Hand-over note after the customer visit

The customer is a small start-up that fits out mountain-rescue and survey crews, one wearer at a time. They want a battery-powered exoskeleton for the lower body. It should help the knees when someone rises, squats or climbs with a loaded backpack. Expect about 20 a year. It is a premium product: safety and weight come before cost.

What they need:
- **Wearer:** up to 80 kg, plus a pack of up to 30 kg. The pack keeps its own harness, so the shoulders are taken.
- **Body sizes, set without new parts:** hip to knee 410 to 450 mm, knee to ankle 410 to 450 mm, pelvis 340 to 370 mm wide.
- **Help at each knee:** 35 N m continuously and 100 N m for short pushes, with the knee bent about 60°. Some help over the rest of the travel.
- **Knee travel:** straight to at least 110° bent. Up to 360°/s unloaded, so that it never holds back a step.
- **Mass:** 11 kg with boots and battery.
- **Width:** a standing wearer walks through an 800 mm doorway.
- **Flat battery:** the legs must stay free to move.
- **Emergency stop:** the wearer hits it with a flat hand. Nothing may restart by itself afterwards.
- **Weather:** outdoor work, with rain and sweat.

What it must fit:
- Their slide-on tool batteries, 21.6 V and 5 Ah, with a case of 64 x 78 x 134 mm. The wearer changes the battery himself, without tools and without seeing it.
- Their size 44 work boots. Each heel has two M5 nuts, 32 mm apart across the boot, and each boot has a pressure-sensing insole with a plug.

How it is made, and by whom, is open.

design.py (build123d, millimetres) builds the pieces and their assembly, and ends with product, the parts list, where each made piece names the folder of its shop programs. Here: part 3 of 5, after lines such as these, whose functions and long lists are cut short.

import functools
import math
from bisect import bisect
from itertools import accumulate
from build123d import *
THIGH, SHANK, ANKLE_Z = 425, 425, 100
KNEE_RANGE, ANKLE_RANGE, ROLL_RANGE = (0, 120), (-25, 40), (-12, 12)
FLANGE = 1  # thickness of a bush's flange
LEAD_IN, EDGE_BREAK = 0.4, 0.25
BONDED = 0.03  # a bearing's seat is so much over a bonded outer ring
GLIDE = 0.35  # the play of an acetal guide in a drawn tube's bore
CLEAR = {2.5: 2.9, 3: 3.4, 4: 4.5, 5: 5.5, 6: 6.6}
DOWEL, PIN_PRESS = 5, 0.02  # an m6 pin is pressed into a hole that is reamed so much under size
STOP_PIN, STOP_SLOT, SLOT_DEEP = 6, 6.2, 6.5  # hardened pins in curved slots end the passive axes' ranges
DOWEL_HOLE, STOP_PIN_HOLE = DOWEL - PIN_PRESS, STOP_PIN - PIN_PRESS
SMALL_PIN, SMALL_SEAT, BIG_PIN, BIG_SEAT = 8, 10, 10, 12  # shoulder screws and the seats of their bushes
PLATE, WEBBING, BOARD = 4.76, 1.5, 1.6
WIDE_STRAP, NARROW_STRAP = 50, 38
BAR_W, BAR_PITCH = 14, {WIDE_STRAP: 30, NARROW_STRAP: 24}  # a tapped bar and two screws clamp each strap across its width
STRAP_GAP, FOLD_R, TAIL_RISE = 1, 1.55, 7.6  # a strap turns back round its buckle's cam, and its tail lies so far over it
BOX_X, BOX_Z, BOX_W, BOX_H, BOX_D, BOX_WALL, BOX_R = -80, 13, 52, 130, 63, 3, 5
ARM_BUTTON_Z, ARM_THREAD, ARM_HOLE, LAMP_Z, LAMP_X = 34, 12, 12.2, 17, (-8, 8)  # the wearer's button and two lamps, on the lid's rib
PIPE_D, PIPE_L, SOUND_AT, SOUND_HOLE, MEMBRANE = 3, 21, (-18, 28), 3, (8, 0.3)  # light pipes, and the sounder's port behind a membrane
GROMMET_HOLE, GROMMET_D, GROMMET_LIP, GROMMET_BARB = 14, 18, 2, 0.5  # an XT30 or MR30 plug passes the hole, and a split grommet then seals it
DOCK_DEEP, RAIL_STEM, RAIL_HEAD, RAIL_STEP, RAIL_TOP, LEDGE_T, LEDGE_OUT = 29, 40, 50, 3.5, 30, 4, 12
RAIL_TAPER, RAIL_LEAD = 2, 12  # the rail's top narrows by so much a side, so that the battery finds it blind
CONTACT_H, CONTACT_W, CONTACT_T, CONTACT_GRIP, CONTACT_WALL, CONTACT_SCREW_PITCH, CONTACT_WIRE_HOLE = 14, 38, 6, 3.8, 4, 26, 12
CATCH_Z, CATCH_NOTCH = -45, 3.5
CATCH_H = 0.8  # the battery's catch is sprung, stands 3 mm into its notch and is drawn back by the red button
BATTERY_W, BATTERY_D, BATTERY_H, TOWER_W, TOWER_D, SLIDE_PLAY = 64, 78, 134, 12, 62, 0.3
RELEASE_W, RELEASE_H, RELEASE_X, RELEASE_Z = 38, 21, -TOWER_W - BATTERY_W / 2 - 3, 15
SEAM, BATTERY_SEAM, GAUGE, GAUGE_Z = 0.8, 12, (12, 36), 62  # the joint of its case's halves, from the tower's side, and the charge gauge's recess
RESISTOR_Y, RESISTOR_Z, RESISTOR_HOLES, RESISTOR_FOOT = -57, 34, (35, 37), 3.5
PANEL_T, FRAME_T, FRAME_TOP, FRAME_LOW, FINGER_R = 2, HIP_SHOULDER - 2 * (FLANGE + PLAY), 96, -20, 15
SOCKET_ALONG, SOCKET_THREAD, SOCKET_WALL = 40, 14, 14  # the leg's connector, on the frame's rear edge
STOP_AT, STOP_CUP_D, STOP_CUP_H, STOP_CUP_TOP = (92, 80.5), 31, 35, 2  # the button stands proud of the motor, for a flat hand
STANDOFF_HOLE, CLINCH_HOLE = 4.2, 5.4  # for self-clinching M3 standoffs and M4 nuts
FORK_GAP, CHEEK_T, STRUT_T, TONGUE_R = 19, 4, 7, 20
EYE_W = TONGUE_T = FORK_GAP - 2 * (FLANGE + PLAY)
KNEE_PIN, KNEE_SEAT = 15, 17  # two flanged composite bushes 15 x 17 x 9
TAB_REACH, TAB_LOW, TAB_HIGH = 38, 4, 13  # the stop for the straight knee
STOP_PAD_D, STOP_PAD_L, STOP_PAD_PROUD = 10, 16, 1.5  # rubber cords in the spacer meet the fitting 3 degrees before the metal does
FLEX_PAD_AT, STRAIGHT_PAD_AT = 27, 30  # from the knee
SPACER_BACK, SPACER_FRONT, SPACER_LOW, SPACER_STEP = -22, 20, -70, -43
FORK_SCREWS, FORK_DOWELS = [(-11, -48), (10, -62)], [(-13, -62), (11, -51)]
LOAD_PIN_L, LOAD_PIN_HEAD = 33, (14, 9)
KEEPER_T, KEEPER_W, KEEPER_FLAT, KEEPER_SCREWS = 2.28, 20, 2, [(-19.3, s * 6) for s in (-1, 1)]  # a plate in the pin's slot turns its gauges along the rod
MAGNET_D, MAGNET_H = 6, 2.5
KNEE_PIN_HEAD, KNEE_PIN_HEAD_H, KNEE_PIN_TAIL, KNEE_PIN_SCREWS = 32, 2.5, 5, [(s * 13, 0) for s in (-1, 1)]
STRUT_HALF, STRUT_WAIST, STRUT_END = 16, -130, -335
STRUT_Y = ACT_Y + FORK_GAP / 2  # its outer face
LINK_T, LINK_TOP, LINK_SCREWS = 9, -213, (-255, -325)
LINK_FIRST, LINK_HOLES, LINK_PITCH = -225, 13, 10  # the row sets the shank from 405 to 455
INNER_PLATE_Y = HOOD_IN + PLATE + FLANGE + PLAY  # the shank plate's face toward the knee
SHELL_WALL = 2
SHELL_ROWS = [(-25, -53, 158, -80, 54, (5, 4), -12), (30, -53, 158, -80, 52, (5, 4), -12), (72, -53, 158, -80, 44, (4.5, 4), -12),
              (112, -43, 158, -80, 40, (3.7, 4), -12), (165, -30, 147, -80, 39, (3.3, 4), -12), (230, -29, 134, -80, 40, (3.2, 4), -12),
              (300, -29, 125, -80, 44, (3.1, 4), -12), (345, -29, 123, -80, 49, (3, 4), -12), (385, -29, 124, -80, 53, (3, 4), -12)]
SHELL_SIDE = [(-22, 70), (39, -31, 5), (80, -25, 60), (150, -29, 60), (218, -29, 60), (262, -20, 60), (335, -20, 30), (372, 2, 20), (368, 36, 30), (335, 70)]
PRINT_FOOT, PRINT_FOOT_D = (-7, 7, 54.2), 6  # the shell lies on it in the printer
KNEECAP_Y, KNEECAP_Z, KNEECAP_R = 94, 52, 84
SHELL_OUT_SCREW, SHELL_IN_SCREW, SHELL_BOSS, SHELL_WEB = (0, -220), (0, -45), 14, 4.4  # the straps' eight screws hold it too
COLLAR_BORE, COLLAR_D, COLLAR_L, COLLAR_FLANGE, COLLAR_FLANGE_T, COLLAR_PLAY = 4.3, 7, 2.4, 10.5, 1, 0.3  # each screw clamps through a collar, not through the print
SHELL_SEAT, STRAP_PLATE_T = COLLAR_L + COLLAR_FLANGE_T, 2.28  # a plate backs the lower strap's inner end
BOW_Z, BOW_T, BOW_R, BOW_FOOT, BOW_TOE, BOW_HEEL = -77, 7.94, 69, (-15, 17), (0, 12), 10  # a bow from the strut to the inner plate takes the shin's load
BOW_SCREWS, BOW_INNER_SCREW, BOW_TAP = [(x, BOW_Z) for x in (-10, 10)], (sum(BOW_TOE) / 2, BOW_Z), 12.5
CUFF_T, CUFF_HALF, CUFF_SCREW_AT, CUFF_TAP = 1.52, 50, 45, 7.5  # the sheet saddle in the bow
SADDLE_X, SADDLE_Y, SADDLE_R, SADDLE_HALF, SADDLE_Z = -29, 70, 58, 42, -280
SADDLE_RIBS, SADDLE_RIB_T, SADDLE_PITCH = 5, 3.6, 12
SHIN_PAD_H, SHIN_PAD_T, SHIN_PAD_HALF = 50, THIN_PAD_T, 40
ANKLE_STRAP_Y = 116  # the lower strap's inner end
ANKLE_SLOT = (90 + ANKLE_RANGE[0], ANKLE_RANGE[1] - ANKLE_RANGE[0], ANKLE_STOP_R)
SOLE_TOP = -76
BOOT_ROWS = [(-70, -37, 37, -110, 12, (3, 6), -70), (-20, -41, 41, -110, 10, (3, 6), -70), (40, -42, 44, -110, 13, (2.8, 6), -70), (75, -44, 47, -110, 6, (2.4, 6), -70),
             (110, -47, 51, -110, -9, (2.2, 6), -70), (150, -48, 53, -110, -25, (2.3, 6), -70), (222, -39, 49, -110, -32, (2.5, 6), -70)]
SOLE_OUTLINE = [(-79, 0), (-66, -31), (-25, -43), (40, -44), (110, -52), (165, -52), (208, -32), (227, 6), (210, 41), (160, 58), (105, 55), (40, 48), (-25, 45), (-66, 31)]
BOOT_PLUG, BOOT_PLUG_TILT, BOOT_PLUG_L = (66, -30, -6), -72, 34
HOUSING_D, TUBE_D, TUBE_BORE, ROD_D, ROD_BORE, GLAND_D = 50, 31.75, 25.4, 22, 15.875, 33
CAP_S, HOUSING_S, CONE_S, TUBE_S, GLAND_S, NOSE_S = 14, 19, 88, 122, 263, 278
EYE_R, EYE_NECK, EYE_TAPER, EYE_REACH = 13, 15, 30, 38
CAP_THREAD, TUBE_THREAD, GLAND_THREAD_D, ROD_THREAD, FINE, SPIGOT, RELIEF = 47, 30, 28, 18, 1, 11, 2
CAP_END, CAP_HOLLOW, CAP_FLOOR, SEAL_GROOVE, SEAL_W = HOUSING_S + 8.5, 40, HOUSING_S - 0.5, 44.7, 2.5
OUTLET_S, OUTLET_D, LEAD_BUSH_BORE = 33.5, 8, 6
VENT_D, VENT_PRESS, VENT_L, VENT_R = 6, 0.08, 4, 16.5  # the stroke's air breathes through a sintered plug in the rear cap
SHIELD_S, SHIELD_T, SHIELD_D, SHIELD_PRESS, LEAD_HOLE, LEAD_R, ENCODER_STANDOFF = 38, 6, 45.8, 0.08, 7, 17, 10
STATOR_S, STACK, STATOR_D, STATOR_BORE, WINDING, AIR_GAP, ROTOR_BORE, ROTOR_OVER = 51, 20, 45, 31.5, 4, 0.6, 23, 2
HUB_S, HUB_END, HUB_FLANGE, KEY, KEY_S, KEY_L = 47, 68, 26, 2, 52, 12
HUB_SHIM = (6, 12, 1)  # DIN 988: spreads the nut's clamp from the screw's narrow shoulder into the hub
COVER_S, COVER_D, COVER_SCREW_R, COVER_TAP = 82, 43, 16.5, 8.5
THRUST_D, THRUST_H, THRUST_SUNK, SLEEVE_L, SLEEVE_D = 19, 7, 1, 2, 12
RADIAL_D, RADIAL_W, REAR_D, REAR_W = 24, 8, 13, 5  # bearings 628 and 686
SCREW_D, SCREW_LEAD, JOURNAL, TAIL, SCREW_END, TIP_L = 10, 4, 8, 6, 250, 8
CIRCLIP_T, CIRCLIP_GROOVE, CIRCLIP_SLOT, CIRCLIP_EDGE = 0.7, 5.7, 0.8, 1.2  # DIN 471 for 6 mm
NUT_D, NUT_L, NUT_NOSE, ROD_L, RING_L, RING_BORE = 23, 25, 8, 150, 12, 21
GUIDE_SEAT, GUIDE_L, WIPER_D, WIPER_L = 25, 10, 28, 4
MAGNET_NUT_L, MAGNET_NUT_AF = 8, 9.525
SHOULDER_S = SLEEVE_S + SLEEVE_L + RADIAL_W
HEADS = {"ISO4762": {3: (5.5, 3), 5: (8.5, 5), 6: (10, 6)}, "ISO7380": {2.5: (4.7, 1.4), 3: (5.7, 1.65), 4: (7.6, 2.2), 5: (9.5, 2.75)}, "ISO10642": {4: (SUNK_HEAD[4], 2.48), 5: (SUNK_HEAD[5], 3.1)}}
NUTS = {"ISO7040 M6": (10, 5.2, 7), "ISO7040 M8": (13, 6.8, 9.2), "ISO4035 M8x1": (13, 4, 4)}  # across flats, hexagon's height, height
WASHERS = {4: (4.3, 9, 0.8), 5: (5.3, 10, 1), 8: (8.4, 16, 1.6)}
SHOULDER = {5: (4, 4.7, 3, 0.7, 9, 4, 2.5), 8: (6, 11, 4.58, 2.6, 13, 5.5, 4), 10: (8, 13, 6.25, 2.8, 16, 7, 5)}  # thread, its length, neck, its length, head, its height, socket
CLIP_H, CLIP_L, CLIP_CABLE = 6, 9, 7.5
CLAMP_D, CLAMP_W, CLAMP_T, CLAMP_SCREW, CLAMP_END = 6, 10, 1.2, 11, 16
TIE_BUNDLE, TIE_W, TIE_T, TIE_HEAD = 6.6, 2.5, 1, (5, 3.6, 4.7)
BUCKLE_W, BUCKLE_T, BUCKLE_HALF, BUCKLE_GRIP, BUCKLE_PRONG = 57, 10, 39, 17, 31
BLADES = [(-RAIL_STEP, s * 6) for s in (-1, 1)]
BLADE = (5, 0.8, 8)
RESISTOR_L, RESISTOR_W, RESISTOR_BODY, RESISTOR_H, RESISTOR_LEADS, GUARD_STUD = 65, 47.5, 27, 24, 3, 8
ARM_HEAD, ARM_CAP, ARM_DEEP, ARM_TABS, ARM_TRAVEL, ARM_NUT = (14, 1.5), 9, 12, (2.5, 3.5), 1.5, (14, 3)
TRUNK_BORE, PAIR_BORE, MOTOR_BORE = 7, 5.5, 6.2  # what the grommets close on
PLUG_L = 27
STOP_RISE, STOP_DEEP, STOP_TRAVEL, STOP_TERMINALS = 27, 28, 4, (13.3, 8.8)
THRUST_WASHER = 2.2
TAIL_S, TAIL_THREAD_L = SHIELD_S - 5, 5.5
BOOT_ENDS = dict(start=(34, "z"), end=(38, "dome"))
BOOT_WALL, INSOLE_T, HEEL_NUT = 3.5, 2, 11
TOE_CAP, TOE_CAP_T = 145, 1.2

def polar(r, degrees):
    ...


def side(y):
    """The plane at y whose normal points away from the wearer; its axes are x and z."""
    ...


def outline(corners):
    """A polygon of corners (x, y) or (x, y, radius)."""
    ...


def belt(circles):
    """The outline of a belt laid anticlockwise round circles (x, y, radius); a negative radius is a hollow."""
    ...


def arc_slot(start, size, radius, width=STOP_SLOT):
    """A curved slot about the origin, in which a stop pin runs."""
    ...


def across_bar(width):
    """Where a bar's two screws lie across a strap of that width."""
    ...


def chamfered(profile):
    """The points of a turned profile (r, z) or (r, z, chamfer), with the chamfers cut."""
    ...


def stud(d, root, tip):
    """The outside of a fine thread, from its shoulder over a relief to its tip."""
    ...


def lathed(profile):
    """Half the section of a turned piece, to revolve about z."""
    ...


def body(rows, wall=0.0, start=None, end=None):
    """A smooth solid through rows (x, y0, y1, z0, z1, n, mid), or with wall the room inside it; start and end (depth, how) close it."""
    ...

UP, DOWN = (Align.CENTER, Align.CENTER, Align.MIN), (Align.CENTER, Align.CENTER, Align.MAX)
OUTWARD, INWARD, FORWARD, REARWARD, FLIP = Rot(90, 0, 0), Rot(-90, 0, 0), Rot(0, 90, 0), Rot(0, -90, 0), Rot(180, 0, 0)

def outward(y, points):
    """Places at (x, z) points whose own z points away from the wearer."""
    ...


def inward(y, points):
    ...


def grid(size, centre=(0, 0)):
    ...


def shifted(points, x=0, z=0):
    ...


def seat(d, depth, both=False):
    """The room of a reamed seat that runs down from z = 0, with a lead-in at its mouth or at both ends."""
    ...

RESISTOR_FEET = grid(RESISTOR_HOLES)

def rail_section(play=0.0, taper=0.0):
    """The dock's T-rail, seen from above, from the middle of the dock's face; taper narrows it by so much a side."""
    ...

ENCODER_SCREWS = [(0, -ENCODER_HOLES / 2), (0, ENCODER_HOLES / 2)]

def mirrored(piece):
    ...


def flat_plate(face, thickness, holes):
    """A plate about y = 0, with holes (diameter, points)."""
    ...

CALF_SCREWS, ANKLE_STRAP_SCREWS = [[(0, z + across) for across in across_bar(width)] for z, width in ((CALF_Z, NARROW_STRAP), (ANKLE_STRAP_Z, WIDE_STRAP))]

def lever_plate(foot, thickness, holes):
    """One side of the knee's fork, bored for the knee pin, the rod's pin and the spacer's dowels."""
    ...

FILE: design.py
STRUT_TAPPED = [(5, [*FORK_SCREWS, *[(0, z) for z in LINK_SCREWS]]), (4, [SHELL_OUT_SCREW])]


def make_shank_strut():
    half, low = STRUT_HALF - 6, STRUT_END + 6
    foot = [(SPACER_BACK + 6, SPACER_LOW + 6, 6), (-STRUT_HALF - 200, STRUT_WAIST - 20, -200), (-half, low, 6), (half, low, 6), (STRUT_HALF + 200, STRUT_WAIST + 20, -200), (82, -35, -60)]
    return lever_plate(foot, STRUT_T, [*STRUT_TAPPED, (CLEAR[4], CALF_SCREWS + ANKLE_STRAP_SCREWS + BOW_SCREWS)])


BENT = Rot(0, -KNEE_RANGE[1] - 90, 0)  # in the shank: x along the fully bent thigh, toward the hip
PAD_SUNK = STOP_PAD_D / 2 - STOP_PAD_PROUD
FLEX_PAD = (BENT * Pos(FLEX_PAD_AT, 0, PAD_SUNK - FRAME_LOW)).position
STOP_PADS = [(TAB_LOW - PAD_SUNK, -STRAIGHT_PAD_AT), (FLEX_PAD.X, FLEX_PAD.Z)]


def make_fork_spacer():
    """Joins the fork's two sides. The two faces of its wedge end the knee's travel; an open bore in each holds a rubber cord."""
    def slope(x):
        a = math.radians(KNEE_RANGE[1] - 90)
        return (x * math.sin(a) + FRAME_LOW) / math.cos(a)

    wedge = outline([(TAB_LOW, slope(TAB_LOW), 3), (SPACER_BACK, slope(SPACER_BACK), 1), (SPACER_BACK, SPACER_LOW, 6), (SPACER_FRONT, SPACER_LOW, 6), (SPACER_FRONT, SPACER_STEP, 3),
                     (TAB_LOW, SPACER_STEP, 3.5)])
    return flat_plate(wedge, FORK_GAP, [(CLEAR[5], FORK_SCREWS), (DOWEL_HOLE, FORK_DOWELS), (STOP_PAD_D, STOP_PADS)])


KNEE_PIN_L = CHEEK_T + FORK_GAP + STRUT_T + KNEE_PIN_TAIL
KNEE_PIN_PROFILE = [(0, -KNEE_PIN_HEAD_H), (KNEE_PIN_HEAD / 2, -KNEE_PIN_HEAD_H, 0.4), (KNEE_PIN_HEAD / 2, 0), (KNEE_PIN / 2 - 0.01, 0), (KNEE_PIN / 2 - 0.01, KNEE_PIN_L, 1),
                    (MAGNET_D / 2 + 0.05, KNEE_PIN_L), (MAGNET_D / 2 + 0.05, KNEE_PIN_L - MAGNET_H), (0, KNEE_PIN_L - MAGNET_H)]


def make_knee_pin():
    """Its head is screwed to the fork, so that the magnet in its end turns with the shank."""
    return turned(KNEE_PIN_PROFILE, [(CLEAR[3], KNEE_PIN_SCREWS)])


LINK_ROW = [(0, SHANK + LINK_FIRST - k * LINK_PITCH) for k in range(LINK_HOLES)]


def make_ankle_link():
    """Sets the shank's length; the ankle's axis is y, and its curved slot ends the ankle's travel."""
    top, half = SHANK + LINK_TOP - 6, STRUT_HALF - 6
    with BuildPart() as link:
        with BuildSketch(side(0)):
            add(belt([(0, 0, 13), (half - 4, 16, 10), (half, top, 6), (-half, top, 6), (-STRUT_HALF - 60, 50, -60), (-8, 12, 11)]))
            add(arc_slot(*ANKLE_SLOT), mode=Mode.SUBTRACT)
        extrude(amount=LINK_T / 2, both=True)
        with Locations(outward(-LINK_T / 2, [(0, 0)])):
            add(seat(BIG_PIN, LINK_T, both=True), mode=Mode.SUBTRACT)
        with Locations(outward(0, LINK_ROW)):
            Hole(CLEAR[5] / 2)
    return link.part


def shin_pad_section(inner, outer, half):
    with BuildSketch(mode=Mode.PRIVATE) as sketch:
        Circle(outer)
        Circle(inner, mode=Mode.SUBTRACT)
        Polygon((0, 0), polar(3 * outer, -half), polar(3 * outer, half), align=None, mode=Mode.INTERSECT)
    return sketch.face()


def make_shin_pad():
    with BuildPart() as cushion:
        extrude(shin_pad_section(SADDLE_R - SHIN_PAD_T, SADDLE_R, SHIN_PAD_HALF), SHIN_PAD_H / 2, both=True)
    return cushion.part


CUFF_SCREWS = [Rot(0, 0, s * CUFF_SCREW_AT) * Pos(SADDLE_R, 0, 0) * REARWARD for s in (-1, 1)]
BOW_TAPPED = [*[(place, 4, BOW_TAP) for place in outward(STRUT_Y + STRUT_T, [(x, 0) for x, _ in BOW_SCREWS]) + inward(INNER_PLATE_Y, [(BOW_INNER_SCREW[0], 0)])],
              *[(Pos(SADDLE_X, SADDLE_Y) * place * Pos(0, 0, -CUFF_T), 3, CUFF_TAP) for place in CUFF_SCREWS]]


def make_shin_bow():
    """Stands on the strut and spans the front of the shin to the inner plate; it is tapped in its edges."""
    (heel, ball), (back, toe), foot = BOW_FOOT, BOW_TOE, STRUT_Y + STRUT_T
    low, high = [shifted([polar(SADDLE_R + CUFF_T, s * CUFF_HALF)], SADDLE_X, SADDLE_Y)[0] for s in (-1, 1)]
    with BuildPart() as bow:
        with BuildSketch():
            add(belt([(heel + 1, foot + 1, 1), (ball - 1, foot + 1, 1), (SADDLE_X, SADDLE_Y, BOW_R), (toe - 1, INNER_PLATE_Y - 1, 1), (heel + 1, INNER_PLATE_Y - 1, 1)]))
            add(outline([(heel - 1, foot + BOW_HEEL), low, high, (back, INNER_PLATE_Y - BOW_TAP, 10), (back, INNER_PLATE_Y), (heel - 1, INNER_PLATE_Y)]), mode=Mode.SUBTRACT)
            with Locations((SADDLE_X, SADDLE_Y)):
                Circle(SADDLE_R + CUFF_T, mode=Mode.SUBTRACT)
        extrude(amount=BOW_T / 2, both=True)
        for place, d, depth in BOW_TAPPED:
            with Locations(place):
                Hole(d / 2, depth)
    return bow.part


def make_shin_saddle():
    """Lies in the bow and carries the upper pad."""
    with BuildPart() as saddle:
        extrude(shin_pad_section(SADDLE_R, SADDLE_R + CUFF_T, CUFF_HALF), SHIN_PAD_H / 2, both=True)
        with Locations(CUFF_SCREWS):
            Hole(CLEAR[3] / 2, 2 * CUFF_T)
    return saddle.part


COLLAR_PROFILE = [(COLLAR_BORE / 2, 0), (COLLAR_FLANGE / 2, 0), (COLLAR_FLANGE / 2, COLLAR_FLANGE_T), (COLLAR_D / 2, COLLAR_FLANGE_T), (COLLAR_D / 2, SHELL_SEAT, 0.3), (COLLAR_BORE / 2, SHELL_SEAT)]


def make_shell_collar():
    """A screw's head bears on it at z = 0; its flange keeps the shell."""
    return turned(COLLAR_PROFILE)


def make_strap_plate():
    with BuildPart() as plate:
        with BuildSketch():
            RectangleRounded(BAR_W, WIDE_STRAP, 3)
        extrude(amount=STRAP_PLATE_T)
        with Locations([(0, y) for y in across_bar(WIDE_STRAP)]):
            Hole(CLEAR[4] / 2)
    return plate.part


# The faces that the shell's bosses lie on, with their screws and the way in which the bosses reach to the wall
SHELL_SEATS = [(STRUT_Y, [SHELL_OUT_SCREW, *CALF_SCREWS, *ANKLE_STRAP_SCREWS], -1), (INNER_PLATE_Y + PLATE, [SHELL_IN_SCREW, *CALF_SCREWS], 1), (ANKLE_STRAP_Y + STRAP_PLATE_T, ANKLE_STRAP_SCREWS, 1)]
SHELL_HEADS = [place for y, screws, way in SHELL_SEATS for place in (inward if way > 0 else outward)(y + way * SHELL_SEAT, screws)]


@functools.cache
def make_shin_shell_right():
    """Covers the front of the shin, the bow and the root of the fork, and carries the lower pad. x runs from the knee to the ankle, and z forward."""
    within = body(SHELL_ROWS, SHELL_WALL / 2)
    with BuildPart() as inside:  # saddle ribs for the pad, and bosses for the screws
        with BuildSketch(*[Plane(Pos((k - SADDLE_RIBS // 2) * SADDLE_PITCH - SADDLE_Z, SADDLE_Y, SADDLE_X) * REARWARD) for k in range(SADDLE_RIBS)]):
            add(shin_pad_section(SADDLE_R, SADDLE_R + 50, SADDLE_HALF))
        extrude(amount=SADDLE_RIB_T / 2, both=True)
        for y, screws, way in SHELL_SEATS:
            with BuildSketch(side(y)):  # each boss tapers to a web that runs forward into the wall
                with Locations([(-z, 0) for _, z in screws]):
                    add(belt([(0, 0, SHELL_BOSS / 2), (0, SHELL_BOSS, SHELL_WEB / 4)]))
                    Rectangle(SHELL_WEB, SADDLE_R, align=(Align.CENTER, Align.MIN))
            extrude(amount=-30 * way)
        add(within, mode=Mode.INTERSECT)
    with BuildPart() as shell:
        add(body(SHELL_ROWS))
        add(body(SHELL_ROWS, SHELL_WALL), mode=Mode.SUBTRACT)
        extrude(side(0) * outline(SHELL_SIDE), 200, both=True, mode=Mode.INTERSECT)
        with Locations((-KNEECAP_Z, KNEECAP_Y, 0)):
            Cylinder(KNEECAP_R, 100, align=UP, mode=Mode.SUBTRACT)
        add(inside.part)
        with Locations(PRINT_FOOT):
            Cylinder(PRINT_FOOT_D / 2, SHELL_WALL, align=DOWN)
        with Locations([REARWARD * head * Pos(0, 0, -COLLAR_FLANGE_T) for head in SHELL_HEADS]):
            Cylinder(COLLAR_FLANGE / 2 + COLLAR_PLAY, 30, align=UP, mode=Mode.SUBTRACT)
            Hole((COLLAR_D + COLLAR_PLAY) / 2, 2 * SHELL_SEAT)
    return shell.part


def make_shin_shell_left():
    return mirrored(make_shin_shell_right())


# ---- Actuator. Each profile runs (radius, z, chamfer) round half the section.
HOUSING_L = TUBE_S - HOUSING_S
CAP_THREAD_SPAN, TUBE_THREAD_SPAN = (3, 10), (HOUSING_L, HOUSING_L - SPIGOT - 2)  # inside threads, from mouth to end
HOUSING_PROFILE = [(HOUSING_D / 2, 0), (HOUSING_D / 2, CONE_S - HOUSING_S), (TUBE_D / 2 + 1.5, HOUSING_L - 2), (TUBE_D / 2 + 1.5, HOUSING_L, 0.4),
                   (TUBE_THREAD / 2, HOUSING_L, 0.3), (TUBE_THREAD / 2, TUBE_THREAD_SPAN[1]), (TUBE_THREAD / 2 - 0.54, TUBE_THREAD_SPAN[1]), (TUBE_THREAD / 2 - 0.54, SHOULDER_S + 1 - HOUSING_S),
                   ((RADIAL_D + BONDED) / 2, SHOULDER_S + 1 - HOUSING_S), ((RADIAL_D + BONDED) / 2, CONE_S - HOUSING_S, 0.5), (COVER_D / 2, CONE_S - HOUSING_S), (COVER_D / 2, STATOR_S + STACK - HOUSING_S),
                   (STATOR_D / 2 + 0.025, STATOR_S + STACK - HOUSING_S), (STATOR_D / 2 + 0.025, SHIELD_S + SHIELD_T - HOUSING_S), (SHIELD_D / 2, SHIELD_S + SHIELD_T - HOUSING_S), (SHIELD_D / 2, CAP_THREAD_SPAN[1]),
                   (CAP_THREAD / 2, CAP_THREAD_SPAN[1]), (CAP_THREAD / 2, CAP_THREAD_SPAN[0]), (CAP_THREAD / 2 + 0.1, CAP_THREAD_SPAN[0]), (CAP_THREAD / 2 + 0.1, 0, 0.3)]
COVER_SCREWS = [polar(COVER_SCREW_R, 45 + 90 * k) for k in range(4)]
HOUSING_TAPPED, HOUSING_OUTLET = [Pos(x, y, CONE_S - HOUSING_S) * FLIP for x, y in COVER_SCREWS], Pos(HOUSING_D / 2, 0, OUTLET_S - HOUSING_S) * FORWARD


def make_motor_housing():
    """The actuator's thick end: motor, thrust stack and radial bearing sit in one bore."""
    with BuildPart() as housing:
        revolve(lathed(HOUSING_PROFILE), Axis.Z)
        with Locations(HOUSING_TAPPED):
            Hole(1.5, COVER_TAP)
        with Locations(HOUSING_OUTLET):
            Hole(OUTLET_D / 2, 5)
    return housing.part


EYE_TOUCH = polar(EYE_R, EYE_TAPER)  # where the taper leaves the ball
EYE_THROAT = EYE_TOUCH[1] + (EYE_TOUCH[0] - EYE_NECK / 2) / math.tan(math.radians(EYE_TAPER))
CAP_SHANK = [(EYE_NECK / 2, CAP_S), (HOUSING_D / 2, CAP_S, 2), (HOUSING_D / 2, HOUSING_S), (SEAL_GROOVE / 2, HOUSING_S), (SEAL_GROOVE / 2, HOUSING_S + SEAL_W), (CAP_THREAD / 2, HOUSING_S + SEAL_W),
             (CAP_THREAD / 2, CAP_END, 0.7), (CAP_HOLLOW / 2, CAP_END), (CAP_HOLLOW / 2, CAP_FLOOR), (0, CAP_FLOOR)]
ROD_EYE_SHANK = [(EYE_NECK / 2, EYE_REACH - 8), (ROD_D / 2, EYE_REACH - 3), (ROD_D / 2, EYE_REACH), *stud(ROD_THREAD, EYE_REACH, EYE_REACH + SPIGOT), (0, EYE_REACH + SPIGOT)]


def eye_section(shank):
    """Half the section of a ball-headed eye about the origin, with its shank along +z."""
    points = chamfered([EYE_TOUCH, (EYE_NECK / 2, EYE_THROAT), *shank, (0, -EYE_R)])
    with BuildSketch(Plane.XZ, mode=Mode.PRIVATE) as sketch:
        with BuildLine():
            Polyline(*points)
            ThreePointArc((0, -EYE_R), (EYE_R, 0), EYE_TOUCH)
        make_face()
    return sketch.sketch.face()


def eye(shank):
    with BuildPart() as piece:
        revolve(eye_section(shank), Axis.Z)
        with Locations([(0, s * (EYE_W / 2 + 5), 0) for s in (-1, 1)]):
            Box(2 * EYE_R, 10, 2 * EYE_THROAT, mode=Mode.SUBTRACT)
        with Locations(outward(-EYE_W / 2, [(0, 0)])):
            add(seat(SMALL_SEAT, EYE_W, both=True), mode=Mode.SUBTRACT)
    return piece.part


CAP_VENT = Pos(VENT_R, 0, CAP_FLOOR)


def make_rear_cap():
    with BuildPart() as cap:
        add(eye(CAP_SHANK))
        with Locations(CAP_VENT):
            Hole(VENT_D / 2, CAP_FLOOR - CAP_S + 1)
    return cap.part


def make_rod_eye():
    return eye(ROD_EYE_SHANK)


def turned(profile, holes=()):
    """A turned piece, with holes (diameter, points) along its axis."""
    with BuildPart() as piece:
        revolve(lathed(profile), Axis.Z)
        for d, points in holes:
            with Locations(points):
                Hole(d / 2)
    return piece.part


TUBE_L = GLAND_S - TUBE_S

GLAND_THREAD_SPAN, ROD_THREAD_SPANS = (TUBE_L, TUBE_L - SPIGOT - 0.5), [(0, SPIGOT + 1), (ROD_L, ROD_L - SPIGOT - 1)]
TUBE_PROFILE = [(TUBE_BORE / 2, -SPIGOT), *stud(TUBE_THREAD, 0, -SPIGOT)[::-1], (TUBE_D / 2, 0), (TUBE_D / 2, TUBE_L), (GLAND_THREAD_D / 2, TUBE_L, 0.3), (GLAND_THREAD_D / 2, GLAND_THREAD_SPAN[1]),
                (GLAND_THREAD_D / 2 - 0.54, GLAND_THREAD_SPAN[1]), (GLAND_THREAD_D / 2 - 0.54, TUBE_L - SPIGOT - 3), (TUBE_BORE / 2, TUBE_L - SPIGOT - 5)]
GLAND_L = NOSE_S - GLAND_S
GLAND_PROFILE = [(ROD_D / 2 + 0.25, -SPIGOT), *stud(GLAND_THREAD_D, 0, -SPIGOT)[::-1], (GLAND_D / 2, 0, 0.4), (GLAND_D / 2, GLAND_L, 1), (WIPER_D / 2, GLAND_L, 0.3), (WIPER_D / 2, GLAND_L - WIPER_L),
                 (GUIDE_SEAT / 2, GLAND_L - WIPER_L, LEAD_IN), (GUIDE_SEAT / 2, GLAND_L - WIPER_L - GUIDE_L), (ROD_D / 2 + 0.25, GLAND_L - WIPER_L - GUIDE_L)]


def rod_socket(mouth, end):
    way = math.copysign(1, end - mouth)
    return [(ROD_THREAD / 2, mouth, 0.3), (ROD_THREAD / 2, end), (ROD_THREAD / 2 - 0.54, end), (ROD_THREAD / 2 - 0.54, end + 2 * way), (ROD_BORE / 2, end + 3 * way)]


ROD_PROFILE = [(RING_BORE / 2, 0, 0.3), (RING_BORE / 2, RING_L), (ROD_D / 2 - 0.02, RING_L), (ROD_D / 2 - 0.02, ROD_L, 0.6), *rod_socket(*ROD_THREAD_SPANS[1]), *rod_socket(*ROD_THREAD_SPANS[0])[::-1]]
RING_PROFILE = [(RING_BORE / 2 + 0.03, 0), ((TUBE_BORE - GLIDE) / 2, 0, 0.6), ((TUBE_BORE - GLIDE) / 2, RING_L - 0.1, 0.6), (RING_BORE / 2 + 0.03, RING_L - 0.1)]
TIP_PROFILE = [(TAIL / 2, 0, 0.3), ((ROD_BORE - GLIDE) / 2, 0, 0.6), ((ROD_BORE - GLIDE) / 2, TIP_L, 0.6), (TAIL / 2, TIP_L)]
SLEEVE_PROFILE = [(JOURNAL / 2 + 0.05, 0), (SLEEVE_D / 2, 0), (SLEEVE_D / 2, SLEEVE_L), (JOURNAL / 2 + 0.05, SLEEVE_L)]
COVER_T = CONE_S - COVER_S
COVER_PROFILE = [(THRUST_D / 2 + 0.05, 0), (COVER_D / 2 - 0.03, 0, 0.4), (COVER_D / 2 - 0.03, COVER_T, 0.6), (THRUST_D / 2 + 0.05, COVER_T), (THRUST_D / 2 + 0.05, COVER_T - THRUST_SUNK),
                 (JOURNAL / 2 + 0.5, COVER_T - THRUST_SUNK), (JOURNAL / 2 + 0.5, THRUST_SUNK), (THRUST_D / 2 + 0.05, THRUST_SUNK)]
REAR_SEAT = REAR_W + 0.3  # the ring finds its own place along the seat before it is bonded, and takes no thrust
SHIELD_PROFILE = [((REAR_D + BONDED) / 2, 0, 0.3), ((SHIELD_D + SHIELD_PRESS) / 2, 0, 0.3), ((SHIELD_D + SHIELD_PRESS) / 2, SHIELD_T, 0.6), (REAR_D / 2 - 1, SHIELD_T),
                  (REAR_D / 2 - 1, REAR_SEAT), ((REAR_D + BONDED) / 2, REAR_SEAT)]
HUB_L = HUB_END - HUB_SHIM[2] - HUB_S
HUB_PROFILE = [(TAIL / 2, 0, 0.3), (HUB_FLANGE / 2, 0, 0.4), (HUB_FLANGE / 2, STATOR_S - ROTOR_OVER - HUB_S), (ROTOR_BORE / 2 - 0.015, STATOR_S - ROTOR_OVER - HUB_S), (ROTOR_BORE / 2 - 0.015, HUB_L, 0.6), (TAIL / 2, HUB_L, 0.3)]
KEYWAY_TO = TAIL / 2 + 1
MAGNET_NUT_PROFILE = [(MAGNET_D / 2 + 0.05, 0), (4.7, 0), (5.6, 0.6), (5.6, MAGNET_NUT_L - 1.5), (4, MAGNET_NUT_L - 0.5), (4, MAGNET_NUT_L), (2.5, MAGNET_NUT_L), (2.5, MAGNET_H), (MAGNET_D / 2 + 0.05, MAGNET_H)]


def make_guide_tube():
    return turned(TUBE_PROFILE)


def make_rod_gland():
    return turned(GLAND_PROFILE)


def make_push_rod():
    return turned(ROD_PROFILE)


def make_guide_ring():
    return turned(RING_PROFILE)


def make_tip_bush():
    return turned(TIP_PROFILE)


def make_bearing_sleeve():
    return turned(SLEEVE_PROFILE)


def make_cover_plate():
    return turned(COVER_PROFILE, [(CLEAR[3], COVER_SCREWS)])


def make_bearing_shield():
    return turned(SHIELD_PROFILE, [(2.5, ENCODER_SCREWS), (LEAD_HOLE, [(LEAD_R, 0)])])


def make_rotor_hub():
    with BuildPart() as hub:
        revolve(lathed(HUB_PROFILE), Axis.Z)
        Box(KEYWAY_TO, KEY, HUB_L, align=(Align.MIN, Align.CENTER, Align.MIN), mode=Mode.SUBTRACT)
    return hub.part


def make_magnet_nut():
    with BuildPart() as nut:
        revolve(lathed(MAGNET_NUT_PROFILE), Axis.Z)
        with BuildSketch():
            RegularPolygon(MAGNET_NUT_AF / 2, 6, major_radius=False)
        extrude(amount=MAGNET_NUT_L, mode=Mode.INTERSECT)
    return nut.part


# ---- Bought pieces
STANDARD = {
    "Hoop screw": "ISO10642 M5x16", "Lap screw": "ISO7380 M5x10", "Lap washer": "ISO7089 M5", "Belt screw": "ISO10642 M4x10", "Resistor screw": "ISO7380 M4x6",
    "Seat screw": "ISO7380 M4x10", "Duct screw": "ISO7380 M4x8", "Duct washer": "ISO7089 M4",
    "Housing screw": "ISO7380 M4x8", "Wedge screw": "ISO7380 M4x12", "Housing washer": "ISO7089 M4", "Clamp screw": "ISO7380 M4x8", "Clamp washer": "ISO7089 M4",
    "Housing insert": "INSERT M3x4", "Contact screw": "ISO7380 M3x8", "Cup screw": "ISO7380 M4x16", "Controller screw": "ISO7380 M3x6", "Lid screw": "ISO7380 M3x8",
    "Fork dowel": "ISO2338 5x30", "Hip link screw": "ISO7380 M5x30", "Rib screw": "ISO7380 M4x6", "Bow screw": "ISO7380 M4x16",
    "Bow end screw": "ISO7380 M4x12", "Saddle screw": "ISO7380 M3x6",
    "Hood screw": "ISO7380 M4x8", "Panel screw": "ISO7380 M4x8", "Lug screw": "ISO7380 M4x25", "Hood nut": "CLINCH M4", "Board standoff": "STANDOFF M3x6", "Board screw": "ISO7380 M3x6",
    "Bracket screw": "ISO4762 M5x20", "Keeper screw": "ISO7380 M3x8", "Fitting foot screw": "ISO4762 M6x25", "Fitting screw": "ISO4762 M6x45", "Inner plate screw": "ISO7380 M4x10",
    "Knee encoder screw": "ISO7380 M2.5x18", "Knee pin screw": "ISO7380 M3x6", "Fork screw": "ISO7380 M5x30", "Pin nut": "ISO7040 M6",
    "Thigh strap screw": "ISO7380 M4x25", "Facet screw": "ISO7380 M4x8", "Calf strap screw": "ISO7380 M4x16", "Inner strap screw": "ISO7380 M4x14",
    "Link screw": "ISO7380 M5x16", "Link strap screw": "ISO7380 M4x25", "Shell strap screw": "ISO7380 M4x12", "Shell screw": "ISO7380 M4x8",
    "Ankle washer": "ISO7089 M8", "Ankle nut": "ISO7040 M8", "Stirrup screw": "ISO7380 M4x16", "Heel screw": "ISO10642 M5x16",
    "Cover screw": "ISO4762 M3x12", "Lock nut": "ISO4035 M8x1", "Motor encoder screw": "ISO7380 M2.5x6", "Cap seal": "ORING 44x1.5",
}
# The knee fitting's dowels carry the wearer when he sinks onto the knee's stop, and are hardened like the stop pins
HARD_PINS = {"Rotation stop": (STOP_PIN, 16), "Flexion stop": (STOP_PIN, 24), "Ankle stop": (STOP_PIN, 26), "Fitting dowel": (DOWEL, 16)}


def ring(bore, outside, height, start=0):
    with BuildPart() as piece:
        with BuildSketch(Plane.XY.offset(start)):
            Circle(outside / 2)
            Circle(bore / 2, mode=Mode.SUBTRACT)
        extrude(amount=height)
    return piece.part


def hexagon(across_flats, z=0):
    with BuildSketch(Plane.XY.offset(z), mode=Mode.PRIVATE) as sketch:
        RegularPolygon(across_flats / 2, 6, major_radius=False)
    return sketch.sketch.face()


def screw(kind, d, length):
    head, high = HEADS[kind][d]
    r, top = head / 2, 0 if kind == "ISO10642" else high
    crown = {"ISO4762": [(r, 0), (r, high, 0.05 * head), (0, high)], "ISO10642": [(r, 0), (0, 0)],
             "ISO7380": [(r, 0), (r, 0.15 * high), (0.9 * r, 0.4 * high), (0.68 * r, 0.76 * high), (0.42 * r, high), (0, high)]}[kind]
    with BuildPart() as piece:
        revolve(lathed([(0, -length), (d / 2, -length, 0.12 * d), (d / 2, top - high), *crown]), Axis.Z)
        extrude(hexagon(d * (0.8 if kind == "ISO4762" else 0.62), top), -0.55 * high, mode=Mode.SUBTRACT)
    return piece.part


def nut(d, across_flats, hexagon_h, height):
    with BuildPart() as piece:
        extrude(hexagon(across_flats), hexagon_h)
        Cylinder(0.47 * across_flats, height, align=UP)
        Hole(d / 2)
    return piece.part


@functools.cache
def standard(name):
    """The standard part of that name, drawn simply."""
    kind, size = STANDARD[name].split()
    d, *more = [float(v) for v in size.lstrip("M").split("x")]
    if kind in HEADS:
        return screw(kind, d, *more)
    if STANDARD[name] in NUTS:
        return nut(d, *NUTS[STANDARD[name]])
    if kind == "ORING":
        return Torus((d + more[0]) / 2, more[0] / 2)
    return {"ISO7089": lambda: ring(*WASHERS[d]), "INSERT": lambda: ring(d, d + 1, more[0], -more[0]), "STANDOFF": lambda: ring(d, STANDOFF_HOLE, more[0]),
            "ISO2338": lambda: turned([(0, 0), (d / 2, 0, 0.5), (d / 2, more[0], 0.5), (0, more[0])]),
            "CLINCH": lambda: turned([(d / 2, -0.9), (CLINCH_HOLE / 2, -0.9), (CLINCH_HOLE / 2, 0), (3.95, 0), (3.95, 2), (d / 2, 2)])}[kind]()


def make_shoulder_screw(d, length):
    """The shoulder's end is at z = 0 and the thread points down."""
    thread, stem, neck, neck_l, head, high, key = SHOULDER[d]
    with BuildPart() as piece:
        revolve(lathed([(0, -stem), (thread / 2, -stem, 0.6), (thread / 2, -neck_l), (neck / 2, -neck_l), (neck / 2, 0), (d / 2, 0, 0.03 * d), (d / 2, length),
                        (head / 2, length), (head / 2, length + high, 0.5), (0, length + high)]), Axis.Z)
        extrude(hexagon(key, length + high), -0.6 * high, mode=Mode.SUBTRACT)
    return piece.part


def make_hard_pin(d, length):
    r = d / 2 + 0.004  # the middle of m6
    return turned([(0, 0), (r, 0, 0.4), (r, length, 0.4), (0, length)])


def make_encoder_magnet():
    """Its poles lie across its diameter, so that its field turns with it."""
    return turned([(0, 0), (MAGNET_D / 2, 0, 0.15), (MAGNET_D / 2, MAGNET_H, 0.15), (0, MAGNET_H)])


def make_tip_circlip():
    inner, lug, back, gap = CIRCLIP_GROOVE / 2, 2.7, 1.3, 1.5
    with BuildPart() as clip:
        with BuildSketch():
            with Locations((0, 0.2 * back)):
                Circle(inner + 0.8 * back)
            Rectangle(gap + 4.8, inner + lug, align=(Align.CENTER, Align.MAX))
            Circle(inner + lug, mode=Mode.INTERSECT)
            Circle(inner, mode=Mode.SUBTRACT)
            Rectangle(gap, 2 * (inner + lug), align=(Align.CENTER, Align.MAX), mode=Mode.SUBTRACT)
            with Locations([(s * 1.95, -3.9) for s in (-1, 1)]):  # for the pliers
                Circle(0.6, mode=Mode.SUBTRACT)
        extrude(amount=CIRCLIP_T)
    return clip.part


def make_flanged_bush(bore, outside, length, flange):
    """The flange seats at z = 0 and the body goes down into its seat."""
    return turned([(bore / 2, FLANGE - length), (outside / 2, FLANGE - length, 0.4), (outside / 2, 0), (flange / 2, 0), (flange / 2, FLANGE), (bore / 2, FLANGE, 0.3)])


def make_standoff(d, across_flats, length, stem=6):
    """Male-female hexagon standoff: it stands on z = 0 with its stud down."""
    with BuildPart() as piece:
        extrude(hexagon(across_flats), length)
        Cylinder(d / 2, stem, align=DOWN)
        with Locations((0, 0, length)):
            Hole(d / 2, 7)
    return piece.part


def make_grommet(wall, grip):
    """A split grommet that closes on its leads; the wall's outer face is at z = 0."""
    bore, neck, tip = grip / 2, GROMMET_HOLE / 2, -wall - GROMMET_LIP
    return turned([(bore, tip, 0.4), (neck - 0.5, tip), (neck + GROMMET_BARB, -wall - 0.3), (neck + GROMMET_BARB, -wall), (neck, -wall), (neck, 0), (GROMMET_D / 2, 0),
                   (GROMMET_D / 2, GROMMET_LIP, 0.8), (bore, GROMMET_LIP, 0.4)])


def make_outlet_bush():
    return turned([(3, -2), (OUTLET_D / 2, -2), (OUTLET_D / 2, 0), (5.5, 0), (5.5, 1.5), (3.8, 5), (3, 5)])


def make_leg_socket():
    """It seats on z = 0, and its leads leave below."""
    with BuildPart() as socket:
        revolve(lathed([(4, -4), (4, -9), (SOCKET_THREAD / 2, -9, 0.5), (SOCKET_THREAD / 2, 3), (6, 3), (6, 11), (0, 11), (0, -4)]), Axis.Z)
        extrude(hexagon(16), 3)
    return socket.part


def make_leg_plug():
    return turned([(0, 11), (6, 11), (6, 3.5), (8, 3.5, 0.6), (8, 14, 0.6), (6.5, 14), (6.5, PLUG_L - 5), (5, PLUG_L), (TRUNK_BORE / 2, PLUG_L), (TRUNK_BORE / 2, 16), (0, 16)])


def make_cable_clip():
    """Self-adhesive; the cable runs along x."""
    with BuildPart() as clip:
        Box(14, 16, 1.5, align=UP)
        with Locations(Pos(0, 0, CLIP_H) * FORWARD):
            Cylinder(CLIP_H - 0.7, CLIP_L)
            Cylinder(CLIP_CABLE / 2, CLIP_L, mode=Mode.SUBTRACT)
    return clip.part


def make_cable_clamp():
    """A P-clip, drawn shut; the cable runs along y."""
    with BuildPart() as clamp:
        with BuildSketch(side(0)):
            Rectangle(CLAMP_END, 2 * CLAMP_T, align=(Align.MIN, Align.MIN))
            with Locations((0, CLAMP_D / 2 + CLAMP_T)):
                Circle(CLAMP_D / 2 + CLAMP_T)
                Circle(CLAMP_D / 2, mode=Mode.SUBTRACT)
        extrude(amount=CLAMP_W / 2, both=True)
        with Locations((CLAMP_SCREW, 0)):
            Hole(2.2)
    return clamp.part


def make_cable_tie():
    """Drawn tight round a bundle that runs along z, with its head toward +y."""
    with BuildPart() as tie:
        Cylinder(TIE_BUNDLE / 2 + TIE_T, TIE_W)
        with Locations((0, TIE_BUNDLE / 2, 0)):
            Box(*TIE_HEAD, align=(Align.CENTER, Align.MIN, Align.CENTER))
        Hole(TIE_BUNDLE / 2)
    return tie.part


def make_strap_buckle(width, length):
    """A cam buckle; the strap's inner face is at z = 0 and it runs along x."""
    with BuildPart() as buckle:
        with Locations((0, 0, -WEBBING / 2 - 1)):
            Box(length, width + 6, WEBBING + 6)
        chamfer(buckle.edges().filter_by(Axis.Y).group_by(Axis.Z)[0], 2.5)
        Box(length, width + 1, WEBBING, align=DOWN, mode=Mode.SUBTRACT)
        Box(2 * FOLD_R + WEBBING, width + 1, TAIL_RISE, align=(Align.MAX, Align.CENTER, Align.MAX), mode=Mode.SUBTRACT)  # the tail comes up behind the cam
    return buckle.part


def buckle_half(length):
    """One half of the belt's side-release buckle, from its joint at x = 0; the belt enters its far end."""
    with BuildPart() as half:
        extrude(side(0) * outline([(0, -BUCKLE_T / 2), (length - 14, -BUCKLE_T / 2), (length, -3), (length, 3), (length - 14, BUCKLE_T / 2), (0, BUCKLE_T / 2)]), BUCKLE_W / 2, both=True)
        with Locations((length, 0, 0)):
            Box(2 * BUCKLE_GRIP, WIDE_STRAP + 1, WEBBING, mode=Mode.SUBTRACT)
        with Locations((length - BUCKLE_GRIP, 0, 0)):  # and comes up round a bar
            Box(2 * FOLD_R + WEBBING, WIDE_STRAP + 1, BUCKLE_T, align=(Align.MIN, Align.CENTER, Align.MIN), mode=Mode.SUBTRACT)
    return half.part


def make_buckle_socket():
    with BuildPart() as socket:
        add(buckle_half(BUCKLE_HALF + 12))
        with Locations([(20, s * 0.62 * BUCKLE_W, 0) for s in (-1, 1)]):  # bays for the fingers
            Cylinder(13, BUCKLE_T, mode=Mode.SUBTRACT)
        Box(BUCKLE_PRONG + 1, WIDE_STRAP - 8, BUCKLE_T - 3.6, align=(Align.MIN, Align.CENTER, Align.CENTER), mode=Mode.SUBTRACT)
    return socket.part


def make_buckle_plug():
    with BuildPart() as plug:
        add(buckle_half(BUCKLE_HALF - 12))
        with Locations([(0, y, 0) for y in (-18.5, 0, 18.5)]):  # two prongs and the guide between them
            Box(BUCKLE_PRONG, 4.6, BUCKLE_T - 4, align=(Align.MAX, Align.CENTER, Align.CENTER))
    return plug.part


def make_battery():
    """Slide-on tool battery. It stands on z = 0 with its rail face at x = 0."""
    with BuildPart() as battery:
        with Locations((-TOWER_W, 0, 0)):
            Box(BATTERY_W, BATTERY_D, BATTERY_H, align=(Align.MAX, Align.CENTER, Align.MIN))
        fillet(battery.edges().filter_by(Axis.Z), 7)
        fillet(battery.edges().group_by(Axis.Z)[0] + battery.edges().group_by(Axis.Z)[-1], 3)
        with BuildSketch(Plane.YZ.offset(-TOWER_W - BATTERY_SEAM)):
            with Locations((0, BATTERY_H / 2)):
                Rectangle(BATTERY_D + 2, BATTERY_H + 2)
                RectangleRounded(BATTERY_D - 2 * SEAM, BATTERY_H - 2 * SEAM, 3, mode=Mode.SUBTRACT)
        extrude(amount=SEAM, mode=Mode.SUBTRACT)
        with BuildSketch(side(-BATTERY_D / 2)):
            with Locations((RELEASE_X, GAUGE_Z)):
                RectangleRounded(*GAUGE, 3)
                with GridLocations(0, GAUGE[1] / 5, 1, 4):  # four lamps
                    Rectangle(GAUGE[0] / 2, GAUGE[1] / 10, mode=Mode.SUBTRACT)
        extrude(amount=-SEAM, mode=Mode.SUBTRACT)
        with Locations((-SLIDE_PLAY, 0, 0)):
            Box(TOWER_W + 4, TOWER_D, BATTERY_H - 6, align=(Align.MAX, Align.CENTER, Align.MIN))
        slot = RAIL_TOP + CONTACT_H + BOX_H / 2 - LEDGE_T + SLIDE_PLAY
        extrude(rail_section(SLIDE_PLAY), slot, mode=Mode.SUBTRACT)
        loft([rail_section(SLIDE_PLAY, -RAIL_TAPER), Pos(0, 0, 2 * RAIL_TAPER) * rail_section(SLIDE_PLAY)], ruled=True, mode=Mode.SUBTRACT)
        with Locations([(x, y, slot) for x, y in BLADES]):
            Box(BLADE[0] + 0.6, BLADE[1], BLADE[2], align=UP, mode=Mode.SUBTRACT)
        floor, catch = -2 * RAIL_STEP - SLIDE_PLAY, CATCH_Z + BOX_H / 2 - LEDGE_T
        extrude(side(0) * outline([(floor, catch - 2.5), (floor + SLIDE_PLAY + CATCH_H, catch + 1.5), (floor + SLIDE_PLAY + CATCH_H, catch + 2.7), (floor, catch + 2.7)]), 7, both=True)
    return battery.part


def make_battery_release():
    with BuildPart() as button:
        with BuildSketch():
            RectangleRounded(RELEASE_W, RELEASE_H, 6)
        extrude(amount=2.5)
        with Locations((0, 0, 2.5)):
            with GridLocations(0, 4, 1, 3):
                Box(RELEASE_W - 12, 1.2, 1.2, mode=Mode.SUBTRACT)
    return button.part


def make_contact_block():
    """Two blades for the battery, on top of the dock's rail."""
    with BuildPart() as block:
        Box(CONTACT_T, CONTACT_W, CONTACT_H, align=(Align.MAX, Align.CENTER, Align.MIN))
        chamfer(block.edges().filter_by(Axis.X).group_by(Axis.Z)[-1], RAIL_TAPER + 0.5)
        with Locations([(x, y, CONTACT_H) for x, y in BLADES]):
            Box(*BLADE, align=UP)
        with Locations([Pos(-CONTACT_T, s * CONTACT_SCREW_PITCH / 2, CONTACT_H / 2) * REARWARD for s in (-1, 1)]):
            CounterBoreHole(CLEAR[3] / 2, 3.1, CONTACT_T - CONTACT_GRIP)
    return block.part


def make_main_switch():
    with BuildPart() as switch:
        Box(21, 15, 2, align=UP)
        Box(19, 12.7, 11, align=DOWN)
        extrude(side(0) * outline([(-8.3, 2), (8.3, 2), (8.3, 5.1), (0, 3.1), (-8.3, 3.1)]), 5, both=True)
        with Locations([(s * 3.5, 0, -11) for s in (-1, 1)]):
            Box(0.8, 4.8, 6.1, align=DOWN)
    return switch.part


def make_brake_resistor():
    """Both its insulated leads leave the end at +x."""
    with BuildPart() as resistor:
        Box(RESISTOR_L, RESISTOR_BODY, RESISTOR_H, align=UP)
        chamfer(resistor.edges().filter_by(Axis.X).group_by(Axis.Z)[-1], 5)
        Box(RESISTOR_L, RESISTOR_W, RESISTOR_FOOT, align=UP)
        with Locations(RESISTOR_FEET):
            Hole(2.2)
    return resistor.part


def make_arm_button_body():
    """Its rim seats on z = 0, and its two tabs point down."""
    (head, high), bore = ARM_HEAD, ARM_CAP / 2 + 0.1
    with BuildPart() as button:
        revolve(lathed([(0, -ARM_DEEP), (ARM_THREAD / 2, -ARM_DEEP, 0.5), (ARM_THREAD / 2, 0), (head / 2, 0), (head / 2, high, 0.6), (bore, high), (bore, -3 - ARM_TRAVEL), (0, -3 - ARM_TRAVEL)]), Axis.Z)
        with Locations([(0, s * ARM_TABS[0], -ARM_DEEP) for s in (-1, 1)]):
            Box(2, 0.5, ARM_TABS[1], align=DOWN)
    return button.part


def make_arm_button_cap():
    return turned([(0, -3), (ARM_CAP / 2, -3), (ARM_CAP / 2, ARM_HEAD[1], 0.3), (0, ARM_HEAD[1])])


def make_light_pipe():
    """Its head seats on z = 0."""
    r = PIPE_D / 2
    return turned([(0, -PIPE_L), (r, -PIPE_L, 0.3), (r, 0), (r + 0.6, 0), (r + 0.6, 1, 0.6), (0, 1)])


def make_stop_button_body():
    return turned([(0, -9.5), (8, -9.5), (8, 0), (10, 0), (10, 5, 0.8), (6.7, 5), (6.7, 0), (0, 0)])


def make_stop_button_head():
    with BuildPart() as head:
        with Locations((0, 0, STOP_RISE)):
            Cylinder(15, 14, align=DOWN)
        fillet(head.edges().group_by(Axis.Z)[-1], 7)
        fillet(head.edges().group_by(Axis.Z)[0], 1.5)
        with Locations((0, 0, STOP_TRAVEL)):
            Cylinder(6.55, 20, align=UP)
    return head.part


def make_stop_button_nut():
    return ring(16, 20, 4, -STOP_CUP_TOP - 4)


def make_stop_button_contacts():
    with BuildPart() as contacts:
        with BuildSketch(Plane.XY.offset(-9.5)):
            RectangleRounded(20, 20, 2)
        extrude(amount=-6)
        with Locations((0, 0, -STOP_DEEP)):
            with GridLocations(0, 8.8, 1, 2):
                Box(17.8, 8.5, STOP_DEEP - 15.5, align=UP)
            with Locations(grid(STOP_TERMINALS)):
                Box(0.5, 2.8, 6, align=DOWN)
    return contacts.part


def make_load_pin():
    """The keeper's slot begins at z = 0, square to the way that it measures; the head above holds the gauges' leads."""
    across, high = LOAD_PIN_HEAD
    neck = KEEPER_T + 0.12
    with BuildPart() as pin:
        revolve(lathed([(0, -LOAD_PIN_L), (SMALL_PIN / 2, -LOAD_PIN_L, 0.6), (SMALL_PIN / 2, neck), (across / 2, neck), (across / 2, neck + high, 1.5), (0, neck + high)]), Axis.Z)
        with Locations((-KEEPER_FLAT, 0, 0)):
            Box(across, across, neck, align=(Align.MAX, Align.CENTER, Align.MIN), mode=Mode.SUBTRACT)
    return pin.part


def make_thrust_seat():
    """The housing washer, on z = 0."""
    return ring(JOURNAL + 0.2, THRUST_D, THRUST_WASHER)


def make_thrust_runner():
    """The shaft washer with the ball cage."""
    top, r = THRUST_H - THRUST_WASHER, THRUST_D / 2
    return turned([(JOURNAL / 2 + 1, THRUST_WASHER), (r - 1, THRUST_WASHER), (r - 1, top), (r - 0.1, top), (r - 0.1, THRUST_H), (JOURNAL / 2, THRUST_H), (JOURNAL / 2, top), (JOURNAL / 2 + 1, top)])


def make_motor_stack():
    with BuildPart() as stack:
        add(ring(STATOR_BORE, STATOR_D, STACK))
        with PolarLocations(STATOR_BORE / 2, 12):  # slot mouths between the teeth
            Box(2.4, 1.2, STACK, align=UP, mode=Mode.SUBTRACT)
    return stack.part


def make_motor_windings():
    inner, outer = STATOR_BORE / 2 + 1.3, STATOR_D / 2 - 2
    with BuildPart() as windings:
        for root, tip in ((0, -WINDING), (STACK, STACK + WINDING)):
            revolve(lathed([(inner, root), (outer, root), (outer, tip, 1.1), (inner, tip, 1.1)]), Axis.Z)
    return windings.part


def make_motor_rotor():
    outside, length = STATOR_BORE - 2 * AIR_GAP, STACK + 2 * ROTOR_OVER
    with BuildPart() as rotor:
        add(ring(ROTOR_BORE, outside, length))
        with PolarLocations(outside / 2, 14):  # between the magnets
            Box(3.6, 0.5, length, align=UP, mode=Mode.SUBTRACT)
    return rotor.part


def make_ball_screw():
    """Bought with its ends machined; it is drawn at the actuator's stations."""
    tip, groove = TAIL / 2 + 0.03, SCREW_END + TIP_L
    end = groove + CIRCLIP_SLOT + CIRCLIP_EDGE
    with BuildPart() as shaft:
        revolve(lathed([(0, TAIL_S), (2.5, TAIL_S, 0.5), (2.5, TAIL_S + TAIL_THREAD_L), (TAIL / 2, TAIL_S + TAIL_THREAD_L, 0.3), (TAIL / 2, HUB_END), (JOURNAL / 2, HUB_END, 0.5), (JOURNAL / 2, SHOULDER_S),
                        (SCREW_D / 2, SHOULDER_S), (SCREW_D / 2, SCREW_END), (tip, SCREW_END), (tip, groove), (CIRCLIP_GROOVE / 2, groove), (CIRCLIP_GROOVE / 2, groove + CIRCLIP_SLOT),
                        (tip, groove + CIRCLIP_SLOT), (tip, end, 0.4), (0, end)]), Axis.Z)
        with Locations((KEYWAY_TO - KEY - 0.2, 0, KEY_S)):
            Box(KEY, KEY, KEY_L, align=(Align.MIN, Align.CENTER, Align.MIN), mode=Mode.SUBTRACT)
    return shaft.part


def make_ball_nut():
    """Its shoulder is at z = 0 and its threaded nose points up."""
    return turned([(SCREW_D / 2, -NUT_L), (NUT_D / 2, -NUT_L, 0.6), (NUT_D / 2, 0), (ROD_THREAD / 2, 0), (ROD_THREAD / 2, NUT_NOSE, 0.6), (SCREW_D / 2, NUT_NOSE)])


def make_rotor_key():
    with BuildPart() as key:
        Box(KEY, KEY, KEY_L, align=(Align.MIN, Align.CENTER, Align.MIN))
    return key.part


def make_rod_wiper():
    return turned([(ROD_D / 2, 0), (WIPER_D / 2, 0), (WIPER_D / 2, WIPER_L), (ROD_D / 2 + 1.5, WIPER_L), (ROD_D / 2 + 0.4, WIPER_L + 1.5), (ROD_D / 2, WIPER_L + 1.5)])


@functools.cache
def make_boot_right():
    """The upper of a size 44 work boot, about the ankle."""
    with BuildPart() as boot:
        add(body(BOOT_ROWS, **BOOT_ENDS))
        add(split(body(BOOT_ROWS, -TOE_CAP_T, **BOOT_ENDS), Plane.YZ.offset(TOE_CAP), mode=Mode.PRIVATE))  # the toe cap
        for x, z in ((72, 5), (88, -1), (104, -8), (120, -15)):  # laces
            with Locations(Pos(x, 2, z - 2.5) * OUTWARD):
                Cylinder(3.5, 36)
        with Locations(Pos(*BOOT_PLUG) * Rot(0, BOOT_PLUG_TILT, 0)):  # the insole's socket
            Cylinder(5.5, BOOT_PLUG_L)
        add(body(BOOT_ROWS, BOOT_WALL, **BOOT_ENDS), mode=Mode.SUBTRACT)
        with BuildSketch(Plane.XY.offset(-40)):
            with Locations((-8, 0)):
                Ellipse(56, 30)
        extrude(amount=80, mode=Mode.SUBTRACT)
        split(bisect_by=Plane.XY.offset(SOLE_TOP))
    return boot.part


def footprint(inset=0):
    """The sole's outline, or one that lies about inset within it."""
    points = [(74 + (x - 74) * (1 - inset / 153), y * (1 - inset / 48)) for x, y in SOLE_OUTLINE]
    return Face(Wire([Edge.make_spline([Vector(*p) for p in points], periodic=True)]))
